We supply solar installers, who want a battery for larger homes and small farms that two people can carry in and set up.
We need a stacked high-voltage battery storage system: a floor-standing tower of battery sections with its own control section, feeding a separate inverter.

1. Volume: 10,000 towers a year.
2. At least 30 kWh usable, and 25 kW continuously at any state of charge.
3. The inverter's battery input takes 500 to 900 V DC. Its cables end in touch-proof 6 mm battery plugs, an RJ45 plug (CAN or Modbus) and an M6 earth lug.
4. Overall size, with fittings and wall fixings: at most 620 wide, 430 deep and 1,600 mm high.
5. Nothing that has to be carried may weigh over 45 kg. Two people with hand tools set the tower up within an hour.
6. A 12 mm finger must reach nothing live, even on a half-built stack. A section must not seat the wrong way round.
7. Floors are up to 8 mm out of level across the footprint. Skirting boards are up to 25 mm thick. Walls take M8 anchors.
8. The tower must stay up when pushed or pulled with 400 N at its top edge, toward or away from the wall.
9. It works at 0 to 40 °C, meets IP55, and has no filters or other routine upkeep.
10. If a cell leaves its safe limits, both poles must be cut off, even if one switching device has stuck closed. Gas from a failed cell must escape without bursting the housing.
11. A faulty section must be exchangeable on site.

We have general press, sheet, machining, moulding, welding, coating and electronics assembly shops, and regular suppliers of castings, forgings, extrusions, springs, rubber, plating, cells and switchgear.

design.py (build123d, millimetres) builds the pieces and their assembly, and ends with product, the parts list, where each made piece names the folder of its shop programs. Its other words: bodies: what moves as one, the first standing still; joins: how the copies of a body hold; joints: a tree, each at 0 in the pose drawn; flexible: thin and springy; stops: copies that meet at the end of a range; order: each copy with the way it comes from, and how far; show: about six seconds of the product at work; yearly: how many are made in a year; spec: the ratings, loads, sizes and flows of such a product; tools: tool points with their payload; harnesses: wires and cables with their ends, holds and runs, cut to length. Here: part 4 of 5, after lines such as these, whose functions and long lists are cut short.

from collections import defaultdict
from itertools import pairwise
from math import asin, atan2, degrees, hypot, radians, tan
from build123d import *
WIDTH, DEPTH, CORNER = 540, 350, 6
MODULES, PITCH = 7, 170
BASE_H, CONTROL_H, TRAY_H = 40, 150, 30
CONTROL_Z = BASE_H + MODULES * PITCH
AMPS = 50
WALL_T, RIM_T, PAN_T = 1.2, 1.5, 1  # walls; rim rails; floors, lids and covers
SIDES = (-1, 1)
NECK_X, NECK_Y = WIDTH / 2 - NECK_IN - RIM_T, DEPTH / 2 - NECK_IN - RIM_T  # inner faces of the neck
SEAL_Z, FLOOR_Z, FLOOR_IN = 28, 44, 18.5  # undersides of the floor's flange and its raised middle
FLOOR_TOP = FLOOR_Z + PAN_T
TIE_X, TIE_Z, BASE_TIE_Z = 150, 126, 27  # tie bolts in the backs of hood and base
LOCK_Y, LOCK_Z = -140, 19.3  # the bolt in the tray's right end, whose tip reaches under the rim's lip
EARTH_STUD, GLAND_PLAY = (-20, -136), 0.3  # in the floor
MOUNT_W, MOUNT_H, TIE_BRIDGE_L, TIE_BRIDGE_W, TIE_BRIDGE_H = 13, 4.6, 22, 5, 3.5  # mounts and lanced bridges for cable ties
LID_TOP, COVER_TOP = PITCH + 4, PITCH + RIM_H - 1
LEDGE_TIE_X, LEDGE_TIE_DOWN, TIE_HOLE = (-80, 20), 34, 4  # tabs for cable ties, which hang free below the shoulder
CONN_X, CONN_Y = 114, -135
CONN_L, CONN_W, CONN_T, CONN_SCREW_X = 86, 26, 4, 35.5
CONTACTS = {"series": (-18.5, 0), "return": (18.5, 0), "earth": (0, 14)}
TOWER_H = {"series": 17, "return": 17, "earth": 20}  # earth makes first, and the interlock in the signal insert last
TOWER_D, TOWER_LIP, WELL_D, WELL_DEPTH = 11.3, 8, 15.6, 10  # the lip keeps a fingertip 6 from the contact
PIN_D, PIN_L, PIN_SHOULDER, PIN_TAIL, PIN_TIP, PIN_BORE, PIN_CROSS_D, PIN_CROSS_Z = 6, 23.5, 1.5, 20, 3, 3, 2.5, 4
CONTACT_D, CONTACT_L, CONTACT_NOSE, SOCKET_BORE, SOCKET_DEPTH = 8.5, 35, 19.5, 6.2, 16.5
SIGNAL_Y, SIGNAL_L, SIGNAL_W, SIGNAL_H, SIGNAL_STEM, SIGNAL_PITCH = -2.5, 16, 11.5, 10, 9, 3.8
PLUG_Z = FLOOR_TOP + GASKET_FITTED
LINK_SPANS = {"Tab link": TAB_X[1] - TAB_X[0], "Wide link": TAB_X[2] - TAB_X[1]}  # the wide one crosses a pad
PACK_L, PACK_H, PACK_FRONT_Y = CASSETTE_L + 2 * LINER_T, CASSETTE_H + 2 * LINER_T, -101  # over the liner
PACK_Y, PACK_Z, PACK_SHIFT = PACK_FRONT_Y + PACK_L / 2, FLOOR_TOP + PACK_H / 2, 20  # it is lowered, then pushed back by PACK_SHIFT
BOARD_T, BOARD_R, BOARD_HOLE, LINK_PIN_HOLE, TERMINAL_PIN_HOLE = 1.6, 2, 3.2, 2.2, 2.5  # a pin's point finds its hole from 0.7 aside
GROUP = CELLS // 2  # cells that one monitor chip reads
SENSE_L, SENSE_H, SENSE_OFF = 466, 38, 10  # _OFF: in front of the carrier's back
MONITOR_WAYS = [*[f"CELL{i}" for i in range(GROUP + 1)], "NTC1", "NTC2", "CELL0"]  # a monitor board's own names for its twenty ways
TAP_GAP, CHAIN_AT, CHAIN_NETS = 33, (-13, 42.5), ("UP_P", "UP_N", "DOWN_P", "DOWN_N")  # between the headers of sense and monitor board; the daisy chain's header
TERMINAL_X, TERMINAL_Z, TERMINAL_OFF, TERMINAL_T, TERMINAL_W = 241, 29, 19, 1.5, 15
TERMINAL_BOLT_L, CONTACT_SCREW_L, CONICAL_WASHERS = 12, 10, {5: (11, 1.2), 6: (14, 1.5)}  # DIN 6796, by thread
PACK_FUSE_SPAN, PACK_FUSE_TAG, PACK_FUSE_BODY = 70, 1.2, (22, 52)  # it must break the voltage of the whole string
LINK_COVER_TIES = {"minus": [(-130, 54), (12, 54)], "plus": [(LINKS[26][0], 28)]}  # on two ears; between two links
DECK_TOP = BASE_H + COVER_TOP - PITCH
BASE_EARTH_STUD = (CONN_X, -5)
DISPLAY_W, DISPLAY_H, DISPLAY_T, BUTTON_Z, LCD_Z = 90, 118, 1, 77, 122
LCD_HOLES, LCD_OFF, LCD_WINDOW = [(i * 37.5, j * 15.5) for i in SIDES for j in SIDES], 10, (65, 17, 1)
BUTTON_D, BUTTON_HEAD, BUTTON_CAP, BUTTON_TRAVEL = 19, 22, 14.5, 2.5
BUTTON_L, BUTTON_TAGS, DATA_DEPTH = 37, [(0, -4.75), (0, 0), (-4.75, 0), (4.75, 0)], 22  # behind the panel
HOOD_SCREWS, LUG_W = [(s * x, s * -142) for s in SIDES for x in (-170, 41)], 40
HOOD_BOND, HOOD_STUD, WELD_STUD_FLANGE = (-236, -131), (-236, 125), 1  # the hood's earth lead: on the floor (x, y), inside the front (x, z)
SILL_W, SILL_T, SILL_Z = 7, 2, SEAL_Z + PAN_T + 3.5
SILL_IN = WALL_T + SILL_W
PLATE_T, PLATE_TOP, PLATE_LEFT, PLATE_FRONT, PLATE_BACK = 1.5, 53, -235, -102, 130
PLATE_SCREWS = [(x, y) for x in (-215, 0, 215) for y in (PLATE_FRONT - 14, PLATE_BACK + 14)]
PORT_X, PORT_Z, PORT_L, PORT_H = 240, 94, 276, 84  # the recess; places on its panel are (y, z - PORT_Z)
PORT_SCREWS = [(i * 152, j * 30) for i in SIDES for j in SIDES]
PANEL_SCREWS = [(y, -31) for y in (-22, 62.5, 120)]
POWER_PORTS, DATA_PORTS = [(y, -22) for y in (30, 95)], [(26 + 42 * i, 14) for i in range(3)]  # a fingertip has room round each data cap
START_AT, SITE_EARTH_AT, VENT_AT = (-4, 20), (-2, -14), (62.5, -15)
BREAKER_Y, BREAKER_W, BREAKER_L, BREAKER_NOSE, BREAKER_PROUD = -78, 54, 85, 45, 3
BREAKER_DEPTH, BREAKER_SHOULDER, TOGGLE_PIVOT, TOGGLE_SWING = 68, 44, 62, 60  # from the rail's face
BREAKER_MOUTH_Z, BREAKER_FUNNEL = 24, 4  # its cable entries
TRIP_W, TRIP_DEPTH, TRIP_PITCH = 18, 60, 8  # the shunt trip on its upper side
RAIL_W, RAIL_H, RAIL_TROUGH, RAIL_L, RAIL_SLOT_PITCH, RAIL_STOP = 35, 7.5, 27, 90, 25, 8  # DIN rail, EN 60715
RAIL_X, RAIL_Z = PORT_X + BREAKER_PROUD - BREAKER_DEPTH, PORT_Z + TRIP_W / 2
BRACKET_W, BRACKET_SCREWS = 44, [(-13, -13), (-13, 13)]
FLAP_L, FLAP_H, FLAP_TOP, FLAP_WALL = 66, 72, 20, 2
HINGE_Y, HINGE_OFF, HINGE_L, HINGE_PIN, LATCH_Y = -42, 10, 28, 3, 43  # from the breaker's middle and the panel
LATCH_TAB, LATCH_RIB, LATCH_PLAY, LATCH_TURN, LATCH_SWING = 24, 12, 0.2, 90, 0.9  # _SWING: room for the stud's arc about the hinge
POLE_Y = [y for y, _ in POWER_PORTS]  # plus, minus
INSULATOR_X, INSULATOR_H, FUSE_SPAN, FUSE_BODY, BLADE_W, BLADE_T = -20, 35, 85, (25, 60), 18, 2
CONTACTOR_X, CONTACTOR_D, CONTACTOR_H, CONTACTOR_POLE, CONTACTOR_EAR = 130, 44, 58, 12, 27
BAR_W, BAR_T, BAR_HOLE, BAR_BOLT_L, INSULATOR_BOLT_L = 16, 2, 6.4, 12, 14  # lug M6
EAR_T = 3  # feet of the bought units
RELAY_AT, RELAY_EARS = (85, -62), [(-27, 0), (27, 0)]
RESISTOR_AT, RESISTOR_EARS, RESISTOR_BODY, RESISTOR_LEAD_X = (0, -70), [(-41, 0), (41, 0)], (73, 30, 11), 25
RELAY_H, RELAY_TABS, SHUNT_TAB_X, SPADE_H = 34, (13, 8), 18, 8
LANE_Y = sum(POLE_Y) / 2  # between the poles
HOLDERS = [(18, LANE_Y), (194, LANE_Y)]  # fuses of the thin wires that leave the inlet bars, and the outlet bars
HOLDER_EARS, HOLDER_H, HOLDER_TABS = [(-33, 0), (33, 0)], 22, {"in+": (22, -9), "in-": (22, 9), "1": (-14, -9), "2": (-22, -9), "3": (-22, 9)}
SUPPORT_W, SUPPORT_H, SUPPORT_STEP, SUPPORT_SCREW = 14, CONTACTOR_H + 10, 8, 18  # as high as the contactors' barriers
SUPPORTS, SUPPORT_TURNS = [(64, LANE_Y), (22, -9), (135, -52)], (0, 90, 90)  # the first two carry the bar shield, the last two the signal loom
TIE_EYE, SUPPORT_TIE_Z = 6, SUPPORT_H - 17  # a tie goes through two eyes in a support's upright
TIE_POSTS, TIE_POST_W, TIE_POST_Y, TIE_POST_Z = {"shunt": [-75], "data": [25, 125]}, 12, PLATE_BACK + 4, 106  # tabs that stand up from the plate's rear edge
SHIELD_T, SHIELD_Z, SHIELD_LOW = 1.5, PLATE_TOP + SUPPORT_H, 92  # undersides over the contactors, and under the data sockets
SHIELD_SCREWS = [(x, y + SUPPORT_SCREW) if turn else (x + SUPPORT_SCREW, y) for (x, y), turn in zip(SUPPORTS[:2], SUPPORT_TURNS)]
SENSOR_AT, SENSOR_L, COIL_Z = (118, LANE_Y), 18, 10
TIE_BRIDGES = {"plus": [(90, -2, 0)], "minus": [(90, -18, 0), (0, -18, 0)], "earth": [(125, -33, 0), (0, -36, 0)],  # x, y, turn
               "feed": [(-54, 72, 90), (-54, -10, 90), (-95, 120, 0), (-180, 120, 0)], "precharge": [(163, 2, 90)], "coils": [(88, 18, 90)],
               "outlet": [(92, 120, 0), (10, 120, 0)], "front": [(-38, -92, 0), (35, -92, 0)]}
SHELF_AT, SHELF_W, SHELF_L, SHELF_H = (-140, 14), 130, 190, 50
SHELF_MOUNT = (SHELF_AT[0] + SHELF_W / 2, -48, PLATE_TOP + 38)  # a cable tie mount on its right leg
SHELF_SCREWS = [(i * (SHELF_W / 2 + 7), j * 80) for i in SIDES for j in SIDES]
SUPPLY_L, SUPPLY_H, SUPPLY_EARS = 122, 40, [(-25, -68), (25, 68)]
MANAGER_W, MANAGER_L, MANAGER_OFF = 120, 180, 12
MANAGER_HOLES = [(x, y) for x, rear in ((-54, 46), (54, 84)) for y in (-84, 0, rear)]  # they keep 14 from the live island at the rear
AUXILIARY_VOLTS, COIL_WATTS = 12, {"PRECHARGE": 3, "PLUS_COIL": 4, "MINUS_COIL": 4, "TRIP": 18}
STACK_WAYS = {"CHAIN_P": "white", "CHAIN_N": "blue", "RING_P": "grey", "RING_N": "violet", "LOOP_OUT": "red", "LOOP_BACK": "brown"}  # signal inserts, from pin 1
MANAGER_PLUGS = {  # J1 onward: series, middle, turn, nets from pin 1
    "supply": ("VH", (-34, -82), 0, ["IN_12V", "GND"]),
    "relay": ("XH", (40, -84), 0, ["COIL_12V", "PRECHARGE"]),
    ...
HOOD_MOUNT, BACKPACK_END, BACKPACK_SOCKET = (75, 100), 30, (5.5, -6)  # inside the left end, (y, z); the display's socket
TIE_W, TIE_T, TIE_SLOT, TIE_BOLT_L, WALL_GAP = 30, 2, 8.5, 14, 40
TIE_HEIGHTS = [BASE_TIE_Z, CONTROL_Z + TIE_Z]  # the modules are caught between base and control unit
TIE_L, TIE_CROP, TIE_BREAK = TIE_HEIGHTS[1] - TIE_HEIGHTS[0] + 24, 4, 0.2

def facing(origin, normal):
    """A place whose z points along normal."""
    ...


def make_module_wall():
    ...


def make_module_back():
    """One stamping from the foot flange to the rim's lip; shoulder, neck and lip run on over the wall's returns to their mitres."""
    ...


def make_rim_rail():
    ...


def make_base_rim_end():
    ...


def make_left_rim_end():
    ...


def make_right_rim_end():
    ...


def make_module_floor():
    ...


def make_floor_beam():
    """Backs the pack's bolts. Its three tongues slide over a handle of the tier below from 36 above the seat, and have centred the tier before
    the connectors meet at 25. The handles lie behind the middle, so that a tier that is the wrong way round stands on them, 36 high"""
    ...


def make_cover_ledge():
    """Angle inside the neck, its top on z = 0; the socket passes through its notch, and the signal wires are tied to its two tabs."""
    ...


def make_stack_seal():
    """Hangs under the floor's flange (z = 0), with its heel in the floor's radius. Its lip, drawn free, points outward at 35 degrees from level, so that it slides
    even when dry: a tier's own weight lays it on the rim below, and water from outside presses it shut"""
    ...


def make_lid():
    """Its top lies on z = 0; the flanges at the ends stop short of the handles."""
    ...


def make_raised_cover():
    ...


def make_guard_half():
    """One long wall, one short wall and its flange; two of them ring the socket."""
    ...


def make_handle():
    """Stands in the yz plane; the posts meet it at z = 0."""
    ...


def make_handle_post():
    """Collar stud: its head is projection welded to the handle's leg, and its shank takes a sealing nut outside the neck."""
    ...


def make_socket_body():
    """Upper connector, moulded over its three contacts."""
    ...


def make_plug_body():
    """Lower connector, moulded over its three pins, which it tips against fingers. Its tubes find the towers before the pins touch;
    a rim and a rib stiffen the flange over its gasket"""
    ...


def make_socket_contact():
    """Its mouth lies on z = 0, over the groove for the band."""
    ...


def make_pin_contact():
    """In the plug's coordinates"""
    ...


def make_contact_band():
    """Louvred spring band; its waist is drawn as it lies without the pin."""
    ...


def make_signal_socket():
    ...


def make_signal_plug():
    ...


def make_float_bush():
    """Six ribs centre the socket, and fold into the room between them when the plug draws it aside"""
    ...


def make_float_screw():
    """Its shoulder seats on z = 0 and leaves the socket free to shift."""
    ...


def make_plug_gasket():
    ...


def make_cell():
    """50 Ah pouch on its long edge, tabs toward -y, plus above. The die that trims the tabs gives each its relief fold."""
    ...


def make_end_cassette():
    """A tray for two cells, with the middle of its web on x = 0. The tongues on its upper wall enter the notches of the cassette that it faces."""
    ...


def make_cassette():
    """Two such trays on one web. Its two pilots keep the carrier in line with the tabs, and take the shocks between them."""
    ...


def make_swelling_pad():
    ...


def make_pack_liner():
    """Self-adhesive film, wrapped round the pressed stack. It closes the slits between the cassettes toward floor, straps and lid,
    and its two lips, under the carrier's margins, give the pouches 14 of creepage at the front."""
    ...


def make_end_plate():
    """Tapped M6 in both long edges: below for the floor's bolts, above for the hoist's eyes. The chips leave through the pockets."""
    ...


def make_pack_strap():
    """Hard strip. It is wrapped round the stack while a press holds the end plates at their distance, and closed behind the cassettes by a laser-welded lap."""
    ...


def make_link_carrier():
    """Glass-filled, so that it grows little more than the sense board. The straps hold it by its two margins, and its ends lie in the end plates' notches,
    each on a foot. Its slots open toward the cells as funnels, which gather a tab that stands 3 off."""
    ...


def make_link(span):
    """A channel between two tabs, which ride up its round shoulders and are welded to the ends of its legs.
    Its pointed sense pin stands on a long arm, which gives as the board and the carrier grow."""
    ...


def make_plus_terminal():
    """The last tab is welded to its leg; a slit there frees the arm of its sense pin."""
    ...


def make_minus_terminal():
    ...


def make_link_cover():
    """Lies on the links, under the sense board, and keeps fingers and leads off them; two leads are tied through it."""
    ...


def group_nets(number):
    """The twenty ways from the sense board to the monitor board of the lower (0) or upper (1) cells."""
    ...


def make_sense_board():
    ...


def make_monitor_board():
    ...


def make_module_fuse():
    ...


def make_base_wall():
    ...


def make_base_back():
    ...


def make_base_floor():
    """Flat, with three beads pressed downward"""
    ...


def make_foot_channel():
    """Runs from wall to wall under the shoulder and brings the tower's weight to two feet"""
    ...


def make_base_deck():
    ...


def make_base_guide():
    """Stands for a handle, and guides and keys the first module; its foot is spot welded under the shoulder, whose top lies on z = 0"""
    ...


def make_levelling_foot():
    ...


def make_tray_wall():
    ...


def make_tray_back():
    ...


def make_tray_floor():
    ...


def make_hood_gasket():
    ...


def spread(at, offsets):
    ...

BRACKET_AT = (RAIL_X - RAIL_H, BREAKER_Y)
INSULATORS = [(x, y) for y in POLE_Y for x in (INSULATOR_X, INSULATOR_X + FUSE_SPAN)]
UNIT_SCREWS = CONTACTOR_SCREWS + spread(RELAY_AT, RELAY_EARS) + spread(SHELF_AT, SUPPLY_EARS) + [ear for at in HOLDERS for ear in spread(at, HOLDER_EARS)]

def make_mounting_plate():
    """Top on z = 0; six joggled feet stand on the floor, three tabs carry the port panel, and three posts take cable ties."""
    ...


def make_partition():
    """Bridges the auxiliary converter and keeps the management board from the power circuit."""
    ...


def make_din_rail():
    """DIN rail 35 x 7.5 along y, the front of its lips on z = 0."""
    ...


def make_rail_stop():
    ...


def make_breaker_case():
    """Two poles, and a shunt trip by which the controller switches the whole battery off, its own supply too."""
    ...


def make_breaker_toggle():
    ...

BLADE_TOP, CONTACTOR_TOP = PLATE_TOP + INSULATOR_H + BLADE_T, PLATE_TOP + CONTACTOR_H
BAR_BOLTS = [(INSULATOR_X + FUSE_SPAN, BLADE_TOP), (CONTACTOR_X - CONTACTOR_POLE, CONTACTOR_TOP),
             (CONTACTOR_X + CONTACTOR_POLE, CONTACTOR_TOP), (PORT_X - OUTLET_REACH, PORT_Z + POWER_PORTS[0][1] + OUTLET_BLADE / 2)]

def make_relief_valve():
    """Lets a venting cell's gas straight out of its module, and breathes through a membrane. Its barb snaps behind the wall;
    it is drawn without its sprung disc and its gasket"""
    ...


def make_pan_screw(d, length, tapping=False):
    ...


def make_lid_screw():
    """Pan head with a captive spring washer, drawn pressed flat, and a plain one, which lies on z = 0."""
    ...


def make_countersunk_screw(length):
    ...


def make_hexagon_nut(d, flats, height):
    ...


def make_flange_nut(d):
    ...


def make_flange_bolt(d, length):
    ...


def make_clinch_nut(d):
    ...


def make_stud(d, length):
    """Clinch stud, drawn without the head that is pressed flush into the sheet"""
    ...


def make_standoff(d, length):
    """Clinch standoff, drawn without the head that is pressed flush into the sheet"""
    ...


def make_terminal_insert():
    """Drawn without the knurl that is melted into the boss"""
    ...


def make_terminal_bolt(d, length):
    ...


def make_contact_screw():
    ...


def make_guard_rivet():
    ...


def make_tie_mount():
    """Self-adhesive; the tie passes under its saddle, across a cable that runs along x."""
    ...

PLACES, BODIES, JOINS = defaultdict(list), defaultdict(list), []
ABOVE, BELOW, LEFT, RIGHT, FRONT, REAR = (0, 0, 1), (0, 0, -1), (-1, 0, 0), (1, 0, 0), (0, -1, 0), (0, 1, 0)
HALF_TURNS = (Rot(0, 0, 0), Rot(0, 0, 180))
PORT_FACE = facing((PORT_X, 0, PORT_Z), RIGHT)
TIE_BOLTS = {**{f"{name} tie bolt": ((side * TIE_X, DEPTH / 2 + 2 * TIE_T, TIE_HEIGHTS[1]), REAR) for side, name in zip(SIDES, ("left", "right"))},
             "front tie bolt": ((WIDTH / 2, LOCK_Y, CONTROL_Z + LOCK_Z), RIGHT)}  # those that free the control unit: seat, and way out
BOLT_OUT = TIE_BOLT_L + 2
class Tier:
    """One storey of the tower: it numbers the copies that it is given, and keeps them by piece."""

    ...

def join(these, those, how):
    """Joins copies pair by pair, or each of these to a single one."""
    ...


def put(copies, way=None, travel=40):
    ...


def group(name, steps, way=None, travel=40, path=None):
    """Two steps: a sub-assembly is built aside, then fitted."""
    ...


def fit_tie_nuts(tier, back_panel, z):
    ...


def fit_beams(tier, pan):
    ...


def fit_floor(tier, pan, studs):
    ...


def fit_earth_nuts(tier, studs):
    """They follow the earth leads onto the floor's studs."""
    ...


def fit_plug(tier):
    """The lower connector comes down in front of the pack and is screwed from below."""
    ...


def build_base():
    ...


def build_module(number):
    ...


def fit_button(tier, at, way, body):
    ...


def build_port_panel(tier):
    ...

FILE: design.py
def build_switchgear(tier):
    def on_plate(places, z=0):
        return [Pos(x, y, PLATE_TOP + z) for x, y in places]

    rail_face, seat = [facing((RAIL_X, BREAKER_Y, z), RIGHT) for z in (RAIL_Z, PORT_Z)]
    plate = tier.add("Mounting plate", Pos(0, 0, PLATE_TOP))
    nuts = tier.add("Insulator nut", *[facing((x, y, PLATE_TOP - PLATE_T), BELOW) for x, y in INSULATORS])
    rail = tier.add("DIN rail", rail_face)
    stops = tier.add("Rail stop", *[rail_face * Pos(0, s * (BREAKER_W + TRIP_W + RAIL_STOP) / 2) for s in SIDES])
    breaker = tier.add("Breaker case", seat) + tier.add("Breaker toggle", seat * Pos(0, 0, TOGGLE_PIVOT) * Rot(0, -TOGGLE_SWING / 2, 0), body="toggle")
    partition = tier.add("Partition", *on_plate([SHELF_AT]))
    standoffs = tier.add("Board standoff", *on_plate(spread(SHELF_AT, MANAGER_HOLES), SHELF_H - PAN_T))
    mount = tier.add("Tie mount", facing(SHELF_MOUNT, RIGHT))
    join(nuts, plate, "press")
    join(stops, rail, "clamp")
    join(mount, partition, "glue")
    join(standoffs, partition, "press")
    board_z, link_x = SHELF_H - PAN_T + MANAGER_OFF, INSULATOR_X + FUSE_SPAN / 2
    seats = [(INSULATOR_X, BLADE_TOP), *[(x, z + BAR_T) for x, z in BAR_BOLTS]]
    bolts = [tier.add(piece, *[Pos(x, y, z) for y in POLE_Y for x, z in places]) for piece, places in (("Insulator bolt", seats[:2]), ("Bar bolt", seats[2:]))]
    layers = [
        tier.add("Insulator", *on_plate(INSULATORS)),
        tier.add("Contactor", *on_plate([(CONTACTOR_X, y) for y in POLE_Y])) + tier.add("Precharge relay", *on_plate([RELAY_AT]))
        + tier.add("Precharge resistor", *on_plate([RESISTOR_AT])) + tier.add("Auxiliary converter", *on_plate([SHELF_AT]))
        + tier.add("Temperature sensor", Pos(*SENSOR_AT, PLATE_TOP) * HALF_TURNS[1]) + tier.add("Breaker bracket", *on_plate([BRACKET_AT]))
        + tier.add("Auxiliary fuse holder", *on_plate(HOLDERS)) + tier.add("Cable support", *[at * Rot(0, 0, turn) for at, turn in zip(on_plate(SUPPORTS), SUPPORT_TURNS)]),
        tier.add("Screw M4x8", *on_plate(UNIT_SCREWS, EAR_T)) + tier.add("Screw M3x6", *on_plate(spread(RESISTOR_AT, RESISTOR_EARS), EAR_T))
        + tier.add("Screw M4x6", *on_plate([SENSOR_AT], 1), *on_plate([*SUPPORTS, *spread(BRACKET_AT, BRACKET_SCREWS)], PLATE_T))]
    steps = [put(plate), put(nuts, BELOW), *[put(copies, ABOVE, 90) for copies in layers], put(rail, RIGHT),
             put(tier.add("Screw M4x6", *[rail_face * Pos(0, s * RAIL_SLOT_PITCH, 1 - RAIL_H) for s in SIDES]), RIGHT),
             put(stops[:1], ABOVE, 90), put(breaker, ABOVE, 90), put(stops[1:], ABOVE),
             *group("port panel", build_port_panel(tier), RIGHT, 60),
             put(tier.add("Panel screw", *[PORT_FACE * Pos(*at) for at in PANEL_SCREWS]), RIGHT)]
    layers = [
        tier.add("Main fuse", *on_plate([(link_x, POLE_Y[0])], INSULATOR_H)) + tier.add("Shunt", *on_plate([(link_x, POLE_Y[1])], INSULATOR_H)),
        tier.add("Inlet bar", *[Pos(0, y) for y in POLE_Y]) + tier.add("Outlet bar", *[Pos(0, y) for y in POLE_Y]),
        *bolts]
    return [*steps, *[put(copies, ABOVE, 70) for copies in layers], *group("partition", [put(partition), put(standoffs, BELOW), put(mount, RIGHT)], ABOVE, 90),
            put(tier.add("Screw M4x6", *on_plate(spread(SHELF_AT, SHELF_SCREWS), PAN_T)) + tier.add("Management board", *on_plate([SHELF_AT], board_z)), ABOVE, 70),
            put(tier.add("Screw M3x6", *on_plate(spread(SHELF_AT, MANAGER_HOLES), board_z + BOARD_T)), ABOVE),
            put(tier.add("Bar shield", Pos()), ABOVE, 60), put(tier.add("Screw M4x6", *on_plate(SHIELD_SCREWS, SUPPORT_H + SHIELD_T)), ABOVE)]


def build_hood(tier):
    def left_end(z, y=0, inward=0):
        return Plane((inward - WIDTH / 2, y, z), FRONT, LEFT).location

    wall_sheet = tier.add("Hood wall", Pos(0, 0, TRAY_H))
    back_panel = tier.add("Hood back", Pos(0, 0, TRAY_H))
    top = tier.add("Hood top", Pos(0, 0, CONTROL_H - WALL_T))
    sills = tier.add("Hood sill", *[turn * Pos(0, WALL_T - DEPTH / 2, SILL_Z) for turn in HALF_TURNS])
    end_sills = tier.add("Hood end sill", *[turn * Pos(WALL_T - WIDTH / 2, 0, SILL_Z) for turn in HALF_TURNS])
    lugs = tier.add("Hood lug", *[Pos(x, y, FLOOR_TOP) * HALF_TURNS[y > 0] for x, y in HOOD_SCREWS])
    standoffs = tier.add("Display standoff", *[facing((-WIDTH / 2, y, LCD_Z + z), RIGHT) for y, z in LCD_HOLES])
    pane = tier.add("Display panel", left_end((CONTROL_H + TRAY_H) / 2))
    mount = tier.add("Tie mount", facing((WALL_T - WIDTH / 2, *HOOD_MOUNT), RIGHT))
    earth = facing((HOOD_STUD[0], WALL_T - DEPTH / 2, HOOD_STUD[1]), REAR)
    stud = tier.add("Hood earth stud", earth)
    join(back_panel + top + sills + end_sills + lugs[2:] + stud, wall_sheet, "weld")  # the lugs are spot welded; all seams are tight, and ground flush
    join(top + sills[1:] + lugs[:2], back_panel, "weld")
    for sill in sills:
        join(end_sills, [sill], "weld")
    join(standoffs, wall_sheet, "press")
    join(pane + mount, wall_sheet, "glue")
    return [put(wall_sheet), put(back_panel, REAR), put(sills, BELOW), put(end_sills, BELOW), put(lugs, ABOVE, CONTROL_H), put(stud, REAR), put(top, ABOVE),
            fit_tie_nuts(tier, back_panel, TIE_Z), put(standoffs, LEFT), put(pane, LEFT), put(tier.add("Display", left_end(LCD_Z, inward=LCD_OFF)) + mount, RIGHT),
            put(tier.add("Display screw", *[facing((LCD_OFF + BOARD_T - WIDTH / 2, y, LCD_Z + z), RIGHT) for y, z in LCD_HOLES]), RIGHT),
            *fit_button(tier, left_end(BUTTON_Z), LEFT, "display button"), put(tier.add("Flange nut M5", earth * Pos(0, 0, WELD_STUD_FLANGE)), REAR)]


def build_control():
    tier = Tier("control unit", CONTROL_Z)
    wall_sheet = tier.add("Tray wall", Pos())
    back_panel = tier.add("Tray back", Pos())
    pan = tier.add("Tray floor", Pos(0, 0, SEAL_Z))
    gasket = tier.add("Hood gasket", Pos(0, 0, SEAL_Z + PAN_T))
    nut = tier.add("Tie nut", facing((WIDTH / 2 - WALL_T, LOCK_Y, LOCK_Z), LEFT))
    join(nut, wall_sheet, "press")
    join(back_panel + pan, wall_sheet, "weld")
    join(back_panel, pan, "weld")
    join(gasket, pan, "glue")
    steps = [put(pan), fit_beams(tier, pan), put(wall_sheet, BELOW), put(back_panel, REAR), put(nut, LEFT, 3), *fit_floor(tier, pan, [EARTH_STUD, HOOD_BOND]),
             *fit_plug(tier), put(gasket, ABOVE), *group("switchgear", build_switchgear(tier), ABOVE, 60), fit_earth_nuts(tier, [EARTH_STUD, HOOD_BOND]),
             put(tier.add("Screw M4x6", *[facing((x, y, FLOOR_Z), BELOW) for x, y in PLATE_SCREWS]), BELOW),
             *group("hood", build_hood(tier), path=[(0, 0, 2), (SILL_IN, 0, 0), (0, 0, CONTROL_H)]),
             put(tier.add("Hood screw", *[PORT_FACE * Pos(*at, WIDTH / 2 - PORT_X) for at in PORT_SCREWS]), RIGHT),
             put(tier.add("Screw M4x6", *[facing((x, y, FLOOR_Z), BELOW) for x, y in HOOD_SCREWS]), BELOW)]
    return tier, group(tier.name, steps, ABOVE, 60)


def fit_ties(tier):
    """The straps are bolted to the base before it goes to the wall. With the bolt in the tray's right end they keep the tiers from lifting,
    and the brackets are anchored to the wall against a push."""
    y, sides = DEPTH / 2 + TIE_T, [side * TIE_X for side in SIDES]
    straps = tier.add("Tie strap", *[Plane((x, y, 0), LEFT, REAR).location for x in sides])
    lower = tier.add("Tie bolt", *[facing((x, y, TIE_HEIGHTS[0]), REAR) for x in sides])
    brackets = tier.add("Wall bracket", *[Pos(x, y, TIE_HEIGHTS[1]) for x in sides])
    upper = [put(tier.add("Tie bolt", facing(at, way), body=name), way, BOLT_OUT) for name, (at, way) in TIE_BOLTS.items()]
    return [put(straps, REAR), put(lower, REAR)], [put(brackets, ABOVE), *upper]


TIERS, TIER_STEPS = zip(build_base(), *[build_module(n + 1) for n in range(MODULES)], build_control())
BASE, CONTROL, LIFTED = TIERS[0], TIERS[-1], TIERS[1:]
STRAP_STEPS, LOCK_STEPS = fit_ties(BASE)
ORDER = [step for steps in (TIER_STEPS[0], STRAP_STEPS, *TIER_STEPS[1:], LOCK_STEPS) for step in steps]

# ================================================================ joints
LIFT = 150  # a tier is clear of the one below after FLOOR_Z; the lowest slides on along the base's straps, to their ends
BOLT_TURNS = 360 * BOLT_OUT / 0.8
JAMB = (WIDTH / 2 - PORT_X - HINGE_OFF, PORT_L / 2 + BREAKER_Y + HINGE_Y)  # the recess's edge, seen from the flap's hinge
FLAP_OPEN = round(90 + degrees(atan2(JAMB[1], JAMB[0]) - asin((FLAP_TOP - HINGE_OFF) / hypot(*JAMB))))
PORT_LEVEL = CONTROL_Z + PORT_Z

JOINTS = [
    *[{"name": name, "type": "screw", "on": CONTROL.name, "moves": name, "at": at, "axis": way,
       "pitch": 0.8, "range": [0, BOLT_TURNS], "comes_out": True} for name, (at, way) in TIE_BOLTS.items()],
    {"name": "flap", "type": "hinge", "on": CONTROL.name, "moves": "flap", "at": [PORT_X + HINGE_OFF, BREAKER_Y + HINGE_Y, PORT_LEVEL], "axis": BELOW,
     "range": [0, FLAP_OPEN], "after": {"latch": LATCH_TURN}, "holds_by": "hand"},
    {"name": "latch", "type": "hinge", "on": "flap", "moves": "latch", "at": [PORT_X, BREAKER_Y + LATCH_Y, PORT_LEVEL], "axis": RIGHT,
     "range": [0, LATCH_TURN]},
    {"name": "breaker", "type": "hinge", "on": CONTROL.name, "moves": "toggle", "at": [RAIL_X + TOGGLE_PIVOT, BREAKER_Y, PORT_LEVEL], "axis": ABOVE,
     "range": [0, TOGGLE_SWING], "holds_by": ["Breaker case-1", "Breaker toggle-1"]},
    {"name": "start button", "type": "slide", "on": CONTROL.name, "moves": "start button", "at": [PORT_X, START_AT[0], PORT_LEVEL + START_AT[1]], "axis": LEFT,
     "range": [0, BUTTON_TRAVEL]},
    {"name": "display button", "type": "slide", "on": CONTROL.name, "moves": "display button", "at": [-WIDTH / 2, 0, CONTROL_Z + BUTTON_Z], "axis": RIGHT,
     "range": [0, BUTTON_TRAVEL]},
]
STOPS = [{"joint": "flap", "at": FLAP_OPEN, "between": ["Breaker flap-1", "Hood wall-1"]}]
for i, tier in enumerate(LIFTED):
    skirt, shoulder = tier.has["Tray wall" if tier is CONTROL else "Module wall"], TIERS[i].has["Rim rail" if i else "Base rim rail"]
    STOPS.append({"joint": f"{tier.name} lift", "at": 0, "between": [skirt[0], shoulder[0]]})
    JOINTS.append({"name": f"{tier.name} lift", "type": "slide", "on": TIERS[i].name, "moves": tier.name, "at": [0, 0, tier.z], "axis": ABOVE, "range": [0, LIFT if i else TIE_L],
                   "lifts_off": True, "comes_out": True, "after": dict.fromkeys(TIE_BOLTS, BOLT_TURNS)})


# ================================================================ wiring
LEADS = {"plus": ("16 mm2 silicone 1000 V orange", 7.6, AMPS), "minus": ("16 mm2 silicone 1000 V black", 7.6, AMPS), "earth": ("10 mm2 green-yellow silicone", 6.5, 0)}
LINK_D, LOOM_D, PATCH_D, TRUNK_D, DATA_D = 3, 5, 3.8, 7, 10  # the stack link, a bundle of small wires, a data cable, the trunks of signal and data loom


def harness(tier, name, after, ends, runs, **wires):
    """A run lists ends, free lengths, points and ties (copy, point, along), and may begin with its words; points are in the tier's frame."""
    def lifted(point):
        return [point[0], point[1], point[2] + tier.z]

    def laid(item):
        if not isinstance(item, tuple):
            return item
        if not isinstance(item[0], str):
            return lifted(item)
        return ties.setdefault(item, f"tie {len(ties) + 1}")

    def placed(end):
        moved = {"at": lifted(end["at"])} if "at" in end else {}
        return {**end, **moved, **({"pins": {pin: lifted(at) for pin, at in end["pins"].items()}} if "pins" in end else {})}

    ties = {}
    runs = [{**run[0], "via": [*map(laid, run[1:])]} if isinstance(run[0], dict) else [*map(laid, run)] for run in runs]
    return {"name": f"{tier.name} {name}", "after": after, "ends": {key: placed(end) for key, end in ends.items()}, "runs": runs, **wires,
            "holds": {key: {"tie": copy, "at": lifted(at), "along": along} for (copy, at, along), key in ties.items()}}


def lead(tier, name, kind, after, start, way, end):
    """One power or earth wire."""
    size, _, amps = LEADS[kind]
    net = "PE" if kind == "earth" else f"{tier.name} {name}"
    return harness(tier, name, after, {"a": start, "b": end}, [["a", *way, "b"]], wires=[[net, "a.1", "b.1", size, amps]])


def signal_end(tier, piece, top=COVER_TOP):
    z, out = (PLUG_Z + SIGNAL_STEM, ABOVE) if piece == "Signal plug" else (top + CONN_T - SIGNAL_STEM, BELOW)
    return {"on": tier.has[piece][0], "by": "JST PHD 12", "at": (CONN_X, CONN_Y + SIGNAL_Y, z), "out": out, "row": RIGHT, "keyed": "label"}


def pin_end(tier, name, out):
    x, y = CONTACTS[name]
    return ring_end(tier.has["Pin contact"][list(CONTACTS).index(name)], 5, (CONN_X + x, CONN_Y + y, PLUG_Z + PIN_TAIL), out)


def socket_end(tier, name, out, top=COVER_TOP):
    x, y = CONTACTS[name]
    return ring_end(tier.has["Socket contact"][list(CONTACTS).index(name)], 5, (CONN_X + x, CONN_Y + y, top + TOWER_H[name] - TOWER_LIP - CONTACT_L), out, BELOW)


def on_ledge(copy, top=COVER_TOP):
    return [(copy, (x, WALL_T + LOOM_D / 2 - NECK_Y, top - PAN_T - LEDGE_TIE_DOWN), RIGHT) for x in LEDGE_TIE_X]


def ring_end(copy, d, at, out, axis=ABOVE, **more):
    """Bolts and studs are long enough for the lugs, but heads and nuts are drawn down on the face under them"""
    return {"on": copy, "by": f"ring M{d}", "at": at, "out": out, "row": axis, **more}


def on_pack(x, up, forward):
    return (x, PACK_FRONT_Y - forward, PACK_Z + up)

def base_wiring(tier):
    """An insulated bridge closes the string. The loop plug turns the daisy chain back as a ring and closes the interlock; it is sleeved, and tied to the ledge."""
    after, (_, tie) = tier.has["Float screw"][-1], on_ledge("Base ledge-1", DECK_TOP)
    loop = {"by": "splice", "at": (LEDGE_TIE_X[1] - 20, *tie[1][1:]), "along": LEFT}
    wires = [[f"turned {turn}", f"plug.{pin}", f"loop.{turn}", f"AWG26 PTFE {colour}"] for pin, (turn, colour) in enumerate(zip((1, 2, 1, 2, 3, 3), STACK_WAYS.values()), 1)]
    return [lead(tier, "bridge", "minus", after, socket_end(tier, "series", LEFT, DECK_TOP), [255, (52, -112, 30), (CONN_X, -84, 24), (176, -112, 30)], socket_end(tier, "return", RIGHT, DECK_TOP)),
            lead(tier, "earth", "earth", after, socket_end(tier, "earth", REAR, DECK_TOP), [100],
                 ring_end(tier.has["Earth stud"][0], 5, (*BASE_EARTH_STUD, DECK_TOP - PAN_T), FRONT, BELOW)),
            harness(tier, "loop plug", tier.has["Levelling foot"][-1], {"plug": signal_end(tier, "Signal socket", DECK_TOP), "loop": loop},
                    [[{"cover": "shrink"}, "plug", 135, (105, -152, 24), (62, -154, 27), tie, 20, "loop"]], wires=wires)]


def module_leads(tier):
    """Each lead has its lugs crimped on and their barrels sleeved before it is fitted. Those to the socket lie in loops, so that the cover lifts 100 and turns over for their screws."""
    plug, stud, pad = tier.has["Plug screw"][-1], tier.has["Earth stud"][0], TERMINAL_OFF + TERMINAL_T
    tie = {kind: [(tier.has["Link cover"][0], on_pack(*at, SENSE_OFF + LEADS[kind][1] / 2), RIGHT) for at in places] for kind, places in LINK_COVER_TIES.items()}
    minus = ring_end(tier.has["Minus terminal"][0], 5, on_pack(-TERMINAL_X, TERMINAL_Z, pad), (1, 0, 1), FRONT)
    plus = ring_end(tier.has["Module fuse"][0], 5, on_pack(TERMINAL_X, TERMINAL_Z - PACK_FUSE_SPAN, pad + PACK_FUSE_TAG), (-1, 0, 0.2), FRONT)
    minus["after"] = plus["after"] = tier.has["Module fuse"][0]
    return [lead(tier, "minus", "minus", plug, minus, [110, (-200, -118, 158), tie["minus"][0], 144, tie["minus"][1], 137, (44, -138, 112)], pin_end(tier, "series", LEFT)),
            lead(tier, "lower earth", "earth", plug, pin_end(tier, "earth", LEFT), [118, (45, -122, 58)], ring_end(stud, 5, (*EARTH_STUD, FLOOR_TOP), (1, 0.3, 0))),
            lead(tier, "upper earth", "earth", plug, pin_end(tier, "earth", RIGHT), [235, (175, -132, 74), (210, -138, 118), (175, -132, 162)], socket_end(tier, "earth", RIGHT)),
            lead(tier, "return", "minus", plug, pin_end(tier, "return", RIGHT), [230, (190, -148, 74), (228, -158, 116), (190, -148, 158)], socket_end(tier, "return", RIGHT)),
            lead(tier, "plus", "plus", plug, plus, [110, (200, -122, 102), tie["plus"][0], 190, (95, -124, 122), (52, -130, 140)], socket_end(tier, "series", LEFT))]


def cell_taps(tier, number):
    """The two headers face each other, so that pin 1 of one meets the last pin of the other."""
    nets = [here if here == there else f"{here}>{there}" for here, there in zip(group_nets(number), MONITOR_WAYS)]
    ends = {key: {"board": copy, "ref": ref, "keyed": "both ends and both harnesses are alike"}
            for key, copy, ref in (("sense", tier.has["Sense board"][0], f"J{number + 1}"), ("monitor", tier.has["Monitor board"][number], "J1"))}
    colours = ["black", *["white"] * (GROUP - 1), "red", "yellow", "yellow", "brown"]
    wires = [[net, f"sense.{i + 1}", f"monitor.{len(nets) - i}", f"AWG26 {colour}", 0.1] for i, (net, colour) in enumerate(zip(nets, colours))]
    return harness(tier, f"cell taps {number + 1}", tier.has["Monitor screw"][-1], ends, [["sense", 30, "monitor"]], wires=wires)


def stack_link(tier):
    """The daisy chain passes through both monitor boards in turn; ring and interlock go straight through the module. The pairs are twisted, and sleeved where they pass the lugs."""
    first, second = on_ledge(tier.has["Cover ledge"][0])
    ends = {**{key: {"board": copy, "ref": "J2", "keyed": "label"} for key, copy in zip(("left", "right"), tier.has["Monitor board"])},
            "upper": signal_end(tier, "Signal socket"), "lower": signal_end(tier, "Signal plug")}
    pins, wires = list(enumerate(STACK_WAYS.items(), 1)), []
    for pin, (_, colour) in pins[:2]:
        up, down = CHAIN_NETS[pin - 1::2]
        hops = [(down, f"left.{pin + 2}", f"lower.{pin}"), (f"{up}>{down}", f"left.{pin}", f"right.{pin + 2}"), (up, f"right.{pin}", f"upper.{pin}")]
        wires += [[*hop, f"AWG26 PTFE {colour}"] for hop in hops]
    wires += [[net, f"upper.{pin}", f"lower.{pin}", f"AWG26 PTFE {colour}"] for pin, (net, colour) in pins[2:]]
    runs = [[{"cover": "twisted"}, "left", 80, first, 105, second], [{"cover": "twisted"}, "right", 130, (-40, -152, 110), first],
            [{"cover": "sleeve"}, second, 205, (52, -152, 150), (90, -150, 118), (114, -140, 148), "upper"],
            [{"cover": "sleeve"}, second, 180, (46, -160, 150), (80, -160, 102), (112, -142, 90), "lower"]]
    return harness(tier, "stack link", f"@{tier.name} plug", ends, runs, wires=wires)


def module_wiring(tier):
    return [*module_leads(tier), cell_taps(tier, 0), cell_taps(tier, 1), stack_link(tier)]


def on_bridges(kind, d):
    return [("Mounting plate-1", (x, y, PLATE_TOP + TIE_BRIDGE_H + d / 2), REAR if turn else RIGHT) for x, y, turn in TIE_BRIDGES[kind]]


def on_posts(kind, d):
    return [("Mounting plate-1", (x, TIE_POST_Y - (PLATE_T + d) / 2, TIE_POST_Z), RIGHT) for x in TIE_POSTS[kind]]


def control_leads(tier):
    def breaker(side, pole):
        at = (RAIL_X + BREAKER_MOUTH_Z, BREAKER_Y + side * (BREAKER_L / 2 - BREAKER_FUNNEL), PORT_Z + pole * BREAKER_W / 4)
        return {"on": "Breaker case-1", "by": "ferrule", "at": at, "out": (0, side, 0), "after": "Rail stop-2"}  # before the port panel hides its screws

    tie = {kind: on_bridges(kind, d) for kind, (_, d, _) in LEADS.items()}
    floor_stud, bond_stud = tier.has["Earth stud"]
    fuse, shunt = [ring_end(copy, 6, (INSULATOR_X, y, BLADE_TOP), out, after=copy) for copy, y, out in zip(("Main fuse-1", "Shunt-1"), POLE_Y, (FRONT, (-0.7, -1, 0)))]
    bond = ring_end("Site earth stud-1", 6, (PORT_X - WALL_T, SITE_EARTH_AT[0], PORT_Z + SITE_EARTH_AT[1]), (0, -1, -0.35), LEFT, after="Latch keeper-1")
    hood = ring_end("Hood earth stud-1", 5, (HOOD_STUD[0], WALL_T + WELD_STUD_FLANGE - DEPTH / 2, HOOD_STUD[1]), RIGHT, REAR)
    return [lead(tier, name, kind, "@switchgear", *rest) for name, kind, *rest in (
        ("string plus", "plus", pin_end(tier, "series", LEFT), [255, (54, -144, 92), (115, -156, 116), (178, -152, 108)], breaker(-1, 1)),
        ("string minus", "minus", pin_end(tier, "return", RIGHT), [76, (180, -143, 76)], breaker(-1, -1)),
        ("fuse lead", "plus", breaker(1, 1), [150, (170, -9, 100), tie["plus"][0], 140, (10, -10, 82)], fuse),
        ("shunt lead", "minus", breaker(1, -1), [134, (170, -10, 78), tie["minus"][0], 90, tie["minus"][1], 148, (-44, 25, 82)], shunt),
        ("earth", "earth", pin_end(tier, "earth", LEFT), [118, (45, -124, 60)], ring_end(floor_stud, 5, (*EARTH_STUD, FLOOR_TOP), (1, 0.1, 0))),
        ("hood earth", "earth", ring_end(bond_stud, 5, (*HOOD_BOND, FLOOR_TOP), RIGHT), [280, (-150, -130, 60), (-92, -145, 92), (-150, -162, 122)], hood),
        ("panel earth", "earth", bond, [130, (224, -34, 65), (180, -33, 59), tie["earth"][0], 125, tie["earth"][1], 148, (-55, -80, 60)], ring_end(floor_stud, 5, (*EARTH_STUD, FLOOR_TOP), (-1, 0.5, 0))))]


def board_end(name):
    return {"board": "Management board-1", "ref": f"J{list(MANAGER_PLUGS).index(name) + 1}"}


def unit_end(copy, by, at, offset, height, out, **more):
    """A terminal of a unit that stands on the mounting plate."""
    return {"on": copy, "by": by, "at": (at[0] + offset[0], at[1] + offset[1], PLATE_TOP + height), "out": out, **more}


def spade_end(copy, at, height, tabs, out=ABOVE):
    """A straight receptacle on each tab, or a flag where the wire leaves sideways."""
    pins = {pin: (x, y, PLATE_TOP + height + SPADE_H) for pin, (x, y) in zip(tabs, spread(at, tabs.values()))}
    return {"on": copy, "by": "spade 4.8" if out == ABOVE else "flag", "at": [sum(axis) / len(pins) for axis in zip(*pins.values())], "out": out, "pins": pins}


def plug_wires(name, targets, size="AWG22"):
    """Wires from a plug of the management board, pin by pin."""
    colours = {"GND": "black", "IN_12V": "red", "+12V": "red", "COIL_12V": "red", "+5V": "orange", "SHUNT_N": "blue", "TRIP_12V": "red"}
    amps = {"IN_12V": 3, "COIL_12V": 0.4, "TRIP_12V": 1.5, **{net: watts / AUXILIARY_VOLTS for net, watts in COIL_WATTS.items()}}
    return [[net, f"{name}.{pin}", target, f"{size} {colours.get(net, 'white')}", amps.get(net, 0.05)]
            for pin, (net, target) in enumerate(zip(MANAGER_PLUGS[name][-1], targets), 1)]


def ways(end, count):
    return [f"{end}.{pin + 1}" for pin in range(count)]


def live_wiring(tier):
    """Thin wires at string voltage, all laid before the bar shield is fitted: the feed of converter and precharge path, fused at both ends, and what the board measures."""
    size, (tab_x, tab_y), after = "1 mm2 silicone 1000 V", RELAY_TABS, tier.has["Screw M3x6"][-1]
    (near, far, rear, corner), (behind, middle) = on_bridges("feed", LOOM_D), on_bridges("outlet", LOOM_D)
    holders, taps = list(zip(tier.has["Auxiliary fuse holder"], HOLDERS)), []
    for i, (pole, tab, colour) in enumerate((("plus", "in+", "orange"), ("minus", "in-", "black"))):
        y, inward = LANE_Y + HOLDER_TABS[tab][1], -SIDES[i]
        for bar, holder, (x, z), lug, out, way in (("Inlet", holders[0], BAR_BOLTS[0], (0, inward, 0), ABOVE, [41, (54, y, 104)]),
                                                   ("Outlet", holders[1], BAR_BOLTS[3], (-1, inward, 0), LEFT, [31])):
            ends = {"bar": ring_end(f"{bar} bar-{i + 1}", 6, (x, POLE_Y[i], z + BAR_T), lug, after=f"{bar} bar-1"), "fuse": spade_end(*holder, HOLDER_H, {"1": HOLDER_TABS[tab]}, out)}
            name = f"{bar.lower()} {pole} tap"
            taps.append(harness(tier, name, after, ends, [["bar", *way, "fuse"]], wires=[[name, "bar.1", "fuse.1", f"{size} {colour}", 0.2]]))
    feed = {**{key: spade_end(*holder, HOLDER_H, {pin: HOLDER_TABS[pin] for pin in pins}, out)
               for key, holder, pins, out in (("inlet", holders[0], "123", ABOVE), ("outlet", holders[1], "23", LEFT), ("charge", holders[1], "1", FRONT))},
            "converter": unit_end("Auxiliary converter-1", "lead", SHELF_AT, (0, SUPPLY_L / 2), SUPPLY_H / 2, REAR, row=RIGHT, pitch=12), "volts": board_end("volts"),
            **{key: spade_end("Precharge relay-1", RELAY_AT, RELAY_H, {"1": (s * tab_x, tab_y)}) for key, s in zip(("relay", "contact"), SIDES)},
            **{key: unit_end("Precharge resistor-1", "lead", RESISTOR_AT, (s * RESISTOR_LEAD_X, RESISTOR_BODY[1] / 2), RESISTOR_BODY[2] / 2, REAR) for key, s in zip(("in", "out"), SIDES)}}
    precharge = {key: feed.pop(key) for key in ("contact", "charge")}
    return [*taps,
            harness(tier, "feed", after, feed,
                    [["inlet", 125, (-34, 70, 108), (-56, 96, 80), near, 83, far, 60, "in"], [far, 170, (-10, -44, 84), (48, -48, 116), "relay"], ["out", 95, "relay"],
                     [near, 85, (-58, 112, 62), rear, 75, "converter"], [{"cover": "orange sleeve"}, rear, 86, corner, 130, (-228, 116, 84), (-230, 98, 116), "volts"],
                     ["outlet", 145, (160, 80, 66), (150, 126, 64), behind, 83, middle, 106, rear]],
                    wires=[["FUSED_PLUS", "inlet.1", "in.1", f"{size} orange"], ["FUSED_PLUS", "inlet.2", "converter.1", f"{size} orange", 0.2],
                           ["FUSED_MINUS", "inlet.3", "converter.2", f"{size} black", 0.2],
                           ["PRECHARGED", "out.1", "relay.1", f"{size} orange"], ["PRECHARGED", "relay.1", "volts.1", f"{size} orange"],
                           ["OUTLET_PLUS", "outlet.2", "volts.2", f"{size} orange"], ["OUTLET_MINUS", "outlet.3", "volts.3", f"{size} black"]]),
            harness(tier, "precharge", after, precharge, [["contact", 130, (132, -40, 110), (158, -20, 72), *on_bridges("precharge", LINK_D), 72, (165, 15, 74), (176, 24, 89), "charge"]],
                    wires=[["OUTLET_PLUS", "contact.1", "charge.1", f"{size} orange"]]),
            harness(tier, "shunt sense", after,
                    {"shunt": board_end("shunt"), "tabs": spade_end("Shunt-1", (INSULATOR_X + FUSE_SPAN / 2, POLE_Y[1]), INSULATOR_H + BLADE_T,
                                                                    {"1": (SHUNT_TAB_X, 0), "2": (-SHUNT_TAB_X, 0)}, REAR)},
                    [[{"cover": "twisted"}, "shunt", 80, (-106, 114, 134), *on_posts("shunt", LOOM_D), 110, (-5, 126, 94), "tabs"]],
                    wires=plug_wires("shunt", ways("tabs", 2), "AWG24 silicone 1000 V"))]


def button_end(copy, at, out):
    """Two tags of its contact, and two of its lamp."""
    x, y, z = at[0] + BUTTON_L * out[0], *at[1:]
    return {"on": copy, "by": "solder", "at": (x, y, z), "out": out, "pins": {str(pin): (x, y + a, z + b) for pin, (a, b) in enumerate(BUTTON_TAGS, 1)}}


def signal_wiring(tier):
    """Everything at 12 V and below: the signal loom is tied along the front edge of the bar shield before that is fitted, and the data loom behind it. The hood's wires are long enough to set it down beside the tray."""
    (tab_x, tab_y), after = RELAY_TABS, tier.has["Screw M3x6"][-1]
    left, right = on_bridges("front", LOOM_D)
    (entry, fork), (low,) = on_posts("data", DATA_D), on_bridges("coils", LOOM_D)
    near = ("Cable support-2", (SUPPORTS[1][0], SUPPORTS[1][1] + SUPPORT_STEP - (PLATE_T + TRUNK_D) / 2, PLATE_TOP + SUPPORT_TIE_Z), RIGHT)
    far = ("Cable support-3", (SUPPORTS[2][0], SUPPORTS[2][1] + SUPPORT_SCREW + 3, SHIELD_Z + LOOM_D / 2), RIGHT)
    leg = (tier.has["Tie mount"][0], (SHELF_MOUNT[0] + MOUNT_H + LOOM_D / 2, *SHELF_MOUNT[1:]), REAR)
    mount = (tier.has["Tie mount"][1], (WALL_T + MOUNT_H + (LOOM_D - WIDTH) / 2, *HOOD_MOUNT), REAR)
    gear = {"gear": {**board_end("gear"), "fitted_in_place": True}, "sensor": unit_end("Temperature sensor-1", "lead", SENSOR_AT, (-SENSOR_L, 0), 2.5, LEFT, row=REAR),
            "trip": {"on": "Breaker case-1", "by": "ferrule", "at": (RAIL_X + BREAKER_MOUTH_Z, BREAKER_Y + BREAKER_L / 2, PORT_Z + (BREAKER_W + TRIP_W) / 2),
                     "out": REAR, "row": ABOVE, "pitch": TRIP_PITCH, "after": "Rail stop-2"},
            "start": button_end("Button body-1", (PORT_X, START_AT[0], PORT_Z + START_AT[1]), LEFT),
            **{f"coil {i + 1}": unit_end(f"Contactor-{i + 1}", "lead", (CONTACTOR_X, y), (-CONTACTOR_D / 2 - 2, 0), COIL_Z, LEFT, row=REAR) for i, y in enumerate(POLE_Y)}}
    runs = [[{"cover": "ties"}, "gear", 135, (-68, -16, 141), (-25, -16, 112), near, 124, (80, -18, 112), far], [far, 85, "start"], [far, 85, "trip"],
            [{"cover": "sleeve"}, near, 105, (56, -6, 96), (84, -4, 74), low], [low, 58, "sensor"], [low, 30, "coil 1"], [low, 95, (88, 75, 66), "coil 2"]]
    data, data_runs = {}, [[{"cover": "spiral"}, entry, 102, fork]]
    for i, ((y, z), to_jack, to_port) in enumerate(zip(DATA_PORTS, (160, 145, 131), (166, 122, 81)), 1):
        data[f"jack {i}"] = {"board": "Management board-1", "ref": f"J{len(MANAGER_PLUGS) + i}", "keyed": "colour"}
        data[f"port {i}"] = {"on": f"Data socket-{i}", "by": "RJ45", "at": (PORT_X - DATA_DEPTH, y, PORT_Z + z), "out": LEFT, "row": REAR, "keyed": "colour"}
        data_runs += [[f"jack {i}", to_jack, (-14, 100, 132), (2, 127, 118), entry], [fork, to_port, (164, 125, 110), (176, (y + fork[1][1]) / 2, 116), f"port {i}"]]
    stack = [[net, str(pin), str(pin), colour, 0.01] for pin, (net, colour) in enumerate(STACK_WAYS.items(), 1)]
    converter = unit_end("Auxiliary converter-1", "lead", SHELF_AT, (0, -SUPPLY_L / 2), SUPPLY_H / 2, FRONT, row=RIGHT)
    return [harness(tier, "supply", after, {"supply": board_end("supply"), "converter": converter},
                    [["supply", 120, (-165, -95, 110), "converter"]], wires=plug_wires("supply", ways("converter", 2), "AWG18")),
            harness(tier, "signal loom", after, gear, runs, wires=plug_wires("gear", ways("trip", 2) + ways("coil 1", 2) + ways("coil 2", 2) + ways("sensor", 2) + ways("start", 4))),
            harness(tier, "data loom", "Bar shield-1", data, data_runs,
                    cables=[{"kind": "Cat6 slim patch cable", "d": PATCH_D, "from": f"jack {i + 1}", "to": f"port {i + 1}"} for i in range(len(DATA_PORTS))]),
            harness(tier, "front loom", "@switchgear",
                    {"relay": board_end("relay"), "stack": board_end("stack"), "plug": signal_end(tier, "Signal plug"),
                     "coil": spade_end("Precharge relay-1", RELAY_AT, RELAY_H, {"1": (-tab_x, -tab_y), "2": (tab_x, -tab_y)})},
                    [["relay", 125, (-94, -92, 110), left, 75, right, 100, (62, -88, 110), "coil"], ["stack", 100, (-90, -28, 132), leg, 75, (-66, -82, 76), left],
                     [right, 140, (96, -116, 100), "plug"]],
                    wires=plug_wires("relay", ways("coil", 2)), cables=[{"kind": "6x0.14 twisted-pair cable", "d": 4.2, "from": "stack", "to": "plug", "cores": stack}]),
            harness(tier, "hood loom", "Button nut-2",
                    {"hood": {**board_end("hood"), "after": "@hood"}, "page": button_end("Button body-2", (-WIDTH / 2, 0, BUTTON_Z), RIGHT),
                     "display": {"on": "Display-1", "by": "Dupont 4", "at": (LCD_OFF - BACKPACK_SOCKET[1] - WIDTH / 2, BACKPACK_END, LCD_Z + BACKPACK_SOCKET[0]), "out": REAR, "row": ABOVE}},
                    [["display", 50, mount], ["page", 100, mount], [{"cover": "braid"}, mount, 280, (-235, 140, 95), (-218, 70, 125), "hood"]],
                    wires=plug_wires("hood", ways("display", 4) + ways("page", 4), "AWG24"))]


def copies(piece, shape):
    return [Solid(shape.solid().wrapped.Moved(place.wrapped)) for place in PLACES[piece]]


if __name__ == "__main__":
    assembly = Compound(children=[
        *copies("Base wall", make_base_wall()),  # Base wall
        *copies("Base back", make_base_back()),  # Base back
        *copies("Base floor", make_base_floor()),  # Base floor
        *copies("Foot channel", make_foot_channel()),  # Foot channel
        *copies("Foot weld nut", make_hexagon_nut(10, 17, 8)),  # Foot weld nut
        *copies("Levelling foot", make_levelling_foot()),  # Levelling foot
        *copies("Earth stud", make_stud(5, 12)),  # Earth stud
        *copies("Flange nut M5", make_flange_nut(5)),  # Flange nut M5
        *copies("Base deck", make_base_deck()),  # Base deck
        *copies("Base guide", make_base_guide()),  # Base guide
        *copies("Base rim rail", make_rim_rail()),  # Base rim rail
        *copies("Base rim end", make_base_rim_end()),  # Base rim end
        *copies("Base ledge", make_cover_ledge()),  # Base ledge
        *copies("Tie nut", make_clinch_nut(5)),  # Tie nut
        *copies("Guard half", make_guard_half()),  # Guard half
        *copies("Guard rivet", make_guard_rivet()),  # Guard rivet
        *copies("Socket body", make_socket_body()),  # Socket body
        *copies("Socket contact", make_socket_contact()),  # Socket contact
        *copies("Contact band", make_contact_band()),  # Contact band
        *copies("Signal socket", make_signal_socket()),  # Signal socket
        *copies("Float bush", make_float_bush()),  # Float bush
        *copies("Float screw", make_float_screw()),  # Float screw
        *copies("Cover screw", make_countersunk_screw(6)),  # Cover screw
        *copies("Hood screw", make_countersunk_screw(6)),  # Hood screw
        *copies("Module wall", make_module_wall()),  # Module wall
        *copies("Module back", make_module_back()),  # Module back
        *copies("Module floor", make_module_floor()),  # Module floor
        *copies("Floor beam", make_floor_beam()),  # Floor beam
        *copies("Pack liner", make_pack_liner()),  # Pack liner
        *copies("Pack bolt", make_flange_bolt(6, 16)),  # Pack bolt
        *copies("Relief valve", make_relief_valve()),  # Relief valve
        *copies("Raised cover", make_raised_cover()),  # Raised cover
        *copies("Rim rail", make_rim_rail()),  # Rim rail
        *copies("Left rim end", make_left_rim_end()),  # Left rim end
        *copies("Right rim end", make_right_rim_end()),  # Right rim end
        *copies("Cover ledge", make_cover_ledge()),  # Cover ledge
        *copies("Stack seal", make_stack_seal()),  # Stack seal
        *copies("Plug gasket", make_plug_gasket()),  # Plug gasket
        *copies("Plug body", make_plug_body()),  # Plug body
        *copies("Pin contact", make_pin_contact()),  # Pin contact
        *copies("Signal plug", make_signal_plug()),  # Signal plug
        *copies("Plug screw", make_pan_screw(3.5, 9.5, tapping=True)),  # Plug screw
        *copies("End plate", make_end_plate()),  # End plate
        *copies("End cassette", make_end_cassette()),  # End cassette
        *copies("Cell", make_cell()),  # Cell
        *copies("Cassette", make_cassette()),  # Cassette
        *copies("Swelling pad", make_swelling_pad()),  # Swelling pad
        *copies("Pack strap", make_pack_strap()),  # Pack strap
        *copies("Link carrier", make_link_carrier()),  # Link carrier
        *copies("Terminal insert", make_terminal_insert()),  # Terminal insert
        *copies("Tab link", make_link(LINK_SPANS["Tab link"])),  # Tab link
        *copies("Wide link", make_link(LINK_SPANS["Wide link"])),  # Wide link
        *copies("Minus terminal", make_minus_terminal()),  # Minus terminal
        *copies("Plus terminal", make_plus_terminal()),  # Plus terminal
        *copies("Link cover", make_link_cover()),  # Link cover
        *copies("Sense board", make_sense_board()),  # Sense board
        *copies("Monitor board", make_monitor_board()),  # Monitor board
        *copies("Monitor screw", make_pan_screw(2.9, 9.5, tapping=True)),  # Monitor screw
        *copies("Module fuse", make_module_fuse()),  # Module fuse
        *copies("Terminal bolt", make_terminal_bolt(5, TERMINAL_BOLT_L)),  # Terminal bolt
        *copies("Contact screw", make_contact_screw()),  # Contact screw
        *copies("Tie mount", make_tie_mount()),  # Tie mount
        *copies("Lid", make_lid()),  # Lid
        *copies("Handle", make_handle()),  # Handle
        *copies("Handle post", make_handle_post()),  # Handle post
        *copies("Handle nut", make_flange_nut(5)),  # Handle nut
        *copies("Lid screw", make_lid_screw()),  # Lid screw
        *copies("Screw M4x6", make_pan_screw(4, 6)),  # Screw M4x6
        *copies("Tray wall", make_tray_wall()),  # Tray wall
        *copies("Tray back", make_tray_back()),  # Tray back
        *copies("Tray floor", make_tray_floor()),  # Tray floor
        *copies("Hood gasket", make_hood_gasket()),  # Hood gasket
        *copies("Mounting plate", make_mounting_plate()),  # Mounting plate
        *copies("DIN rail", make_din_rail()),  # DIN rail
        *copies("Rail stop", make_rail_stop()),  # Rail stop
        *copies("Breaker case", make_breaker_case()),  # Breaker case
        *copies("Breaker toggle", make_breaker_toggle()),  # Breaker toggle
        *copies("Partition", make_partition()),  # Partition
        *copies("Board standoff", make_standoff(3, MANAGER_OFF)),  # Board standoff
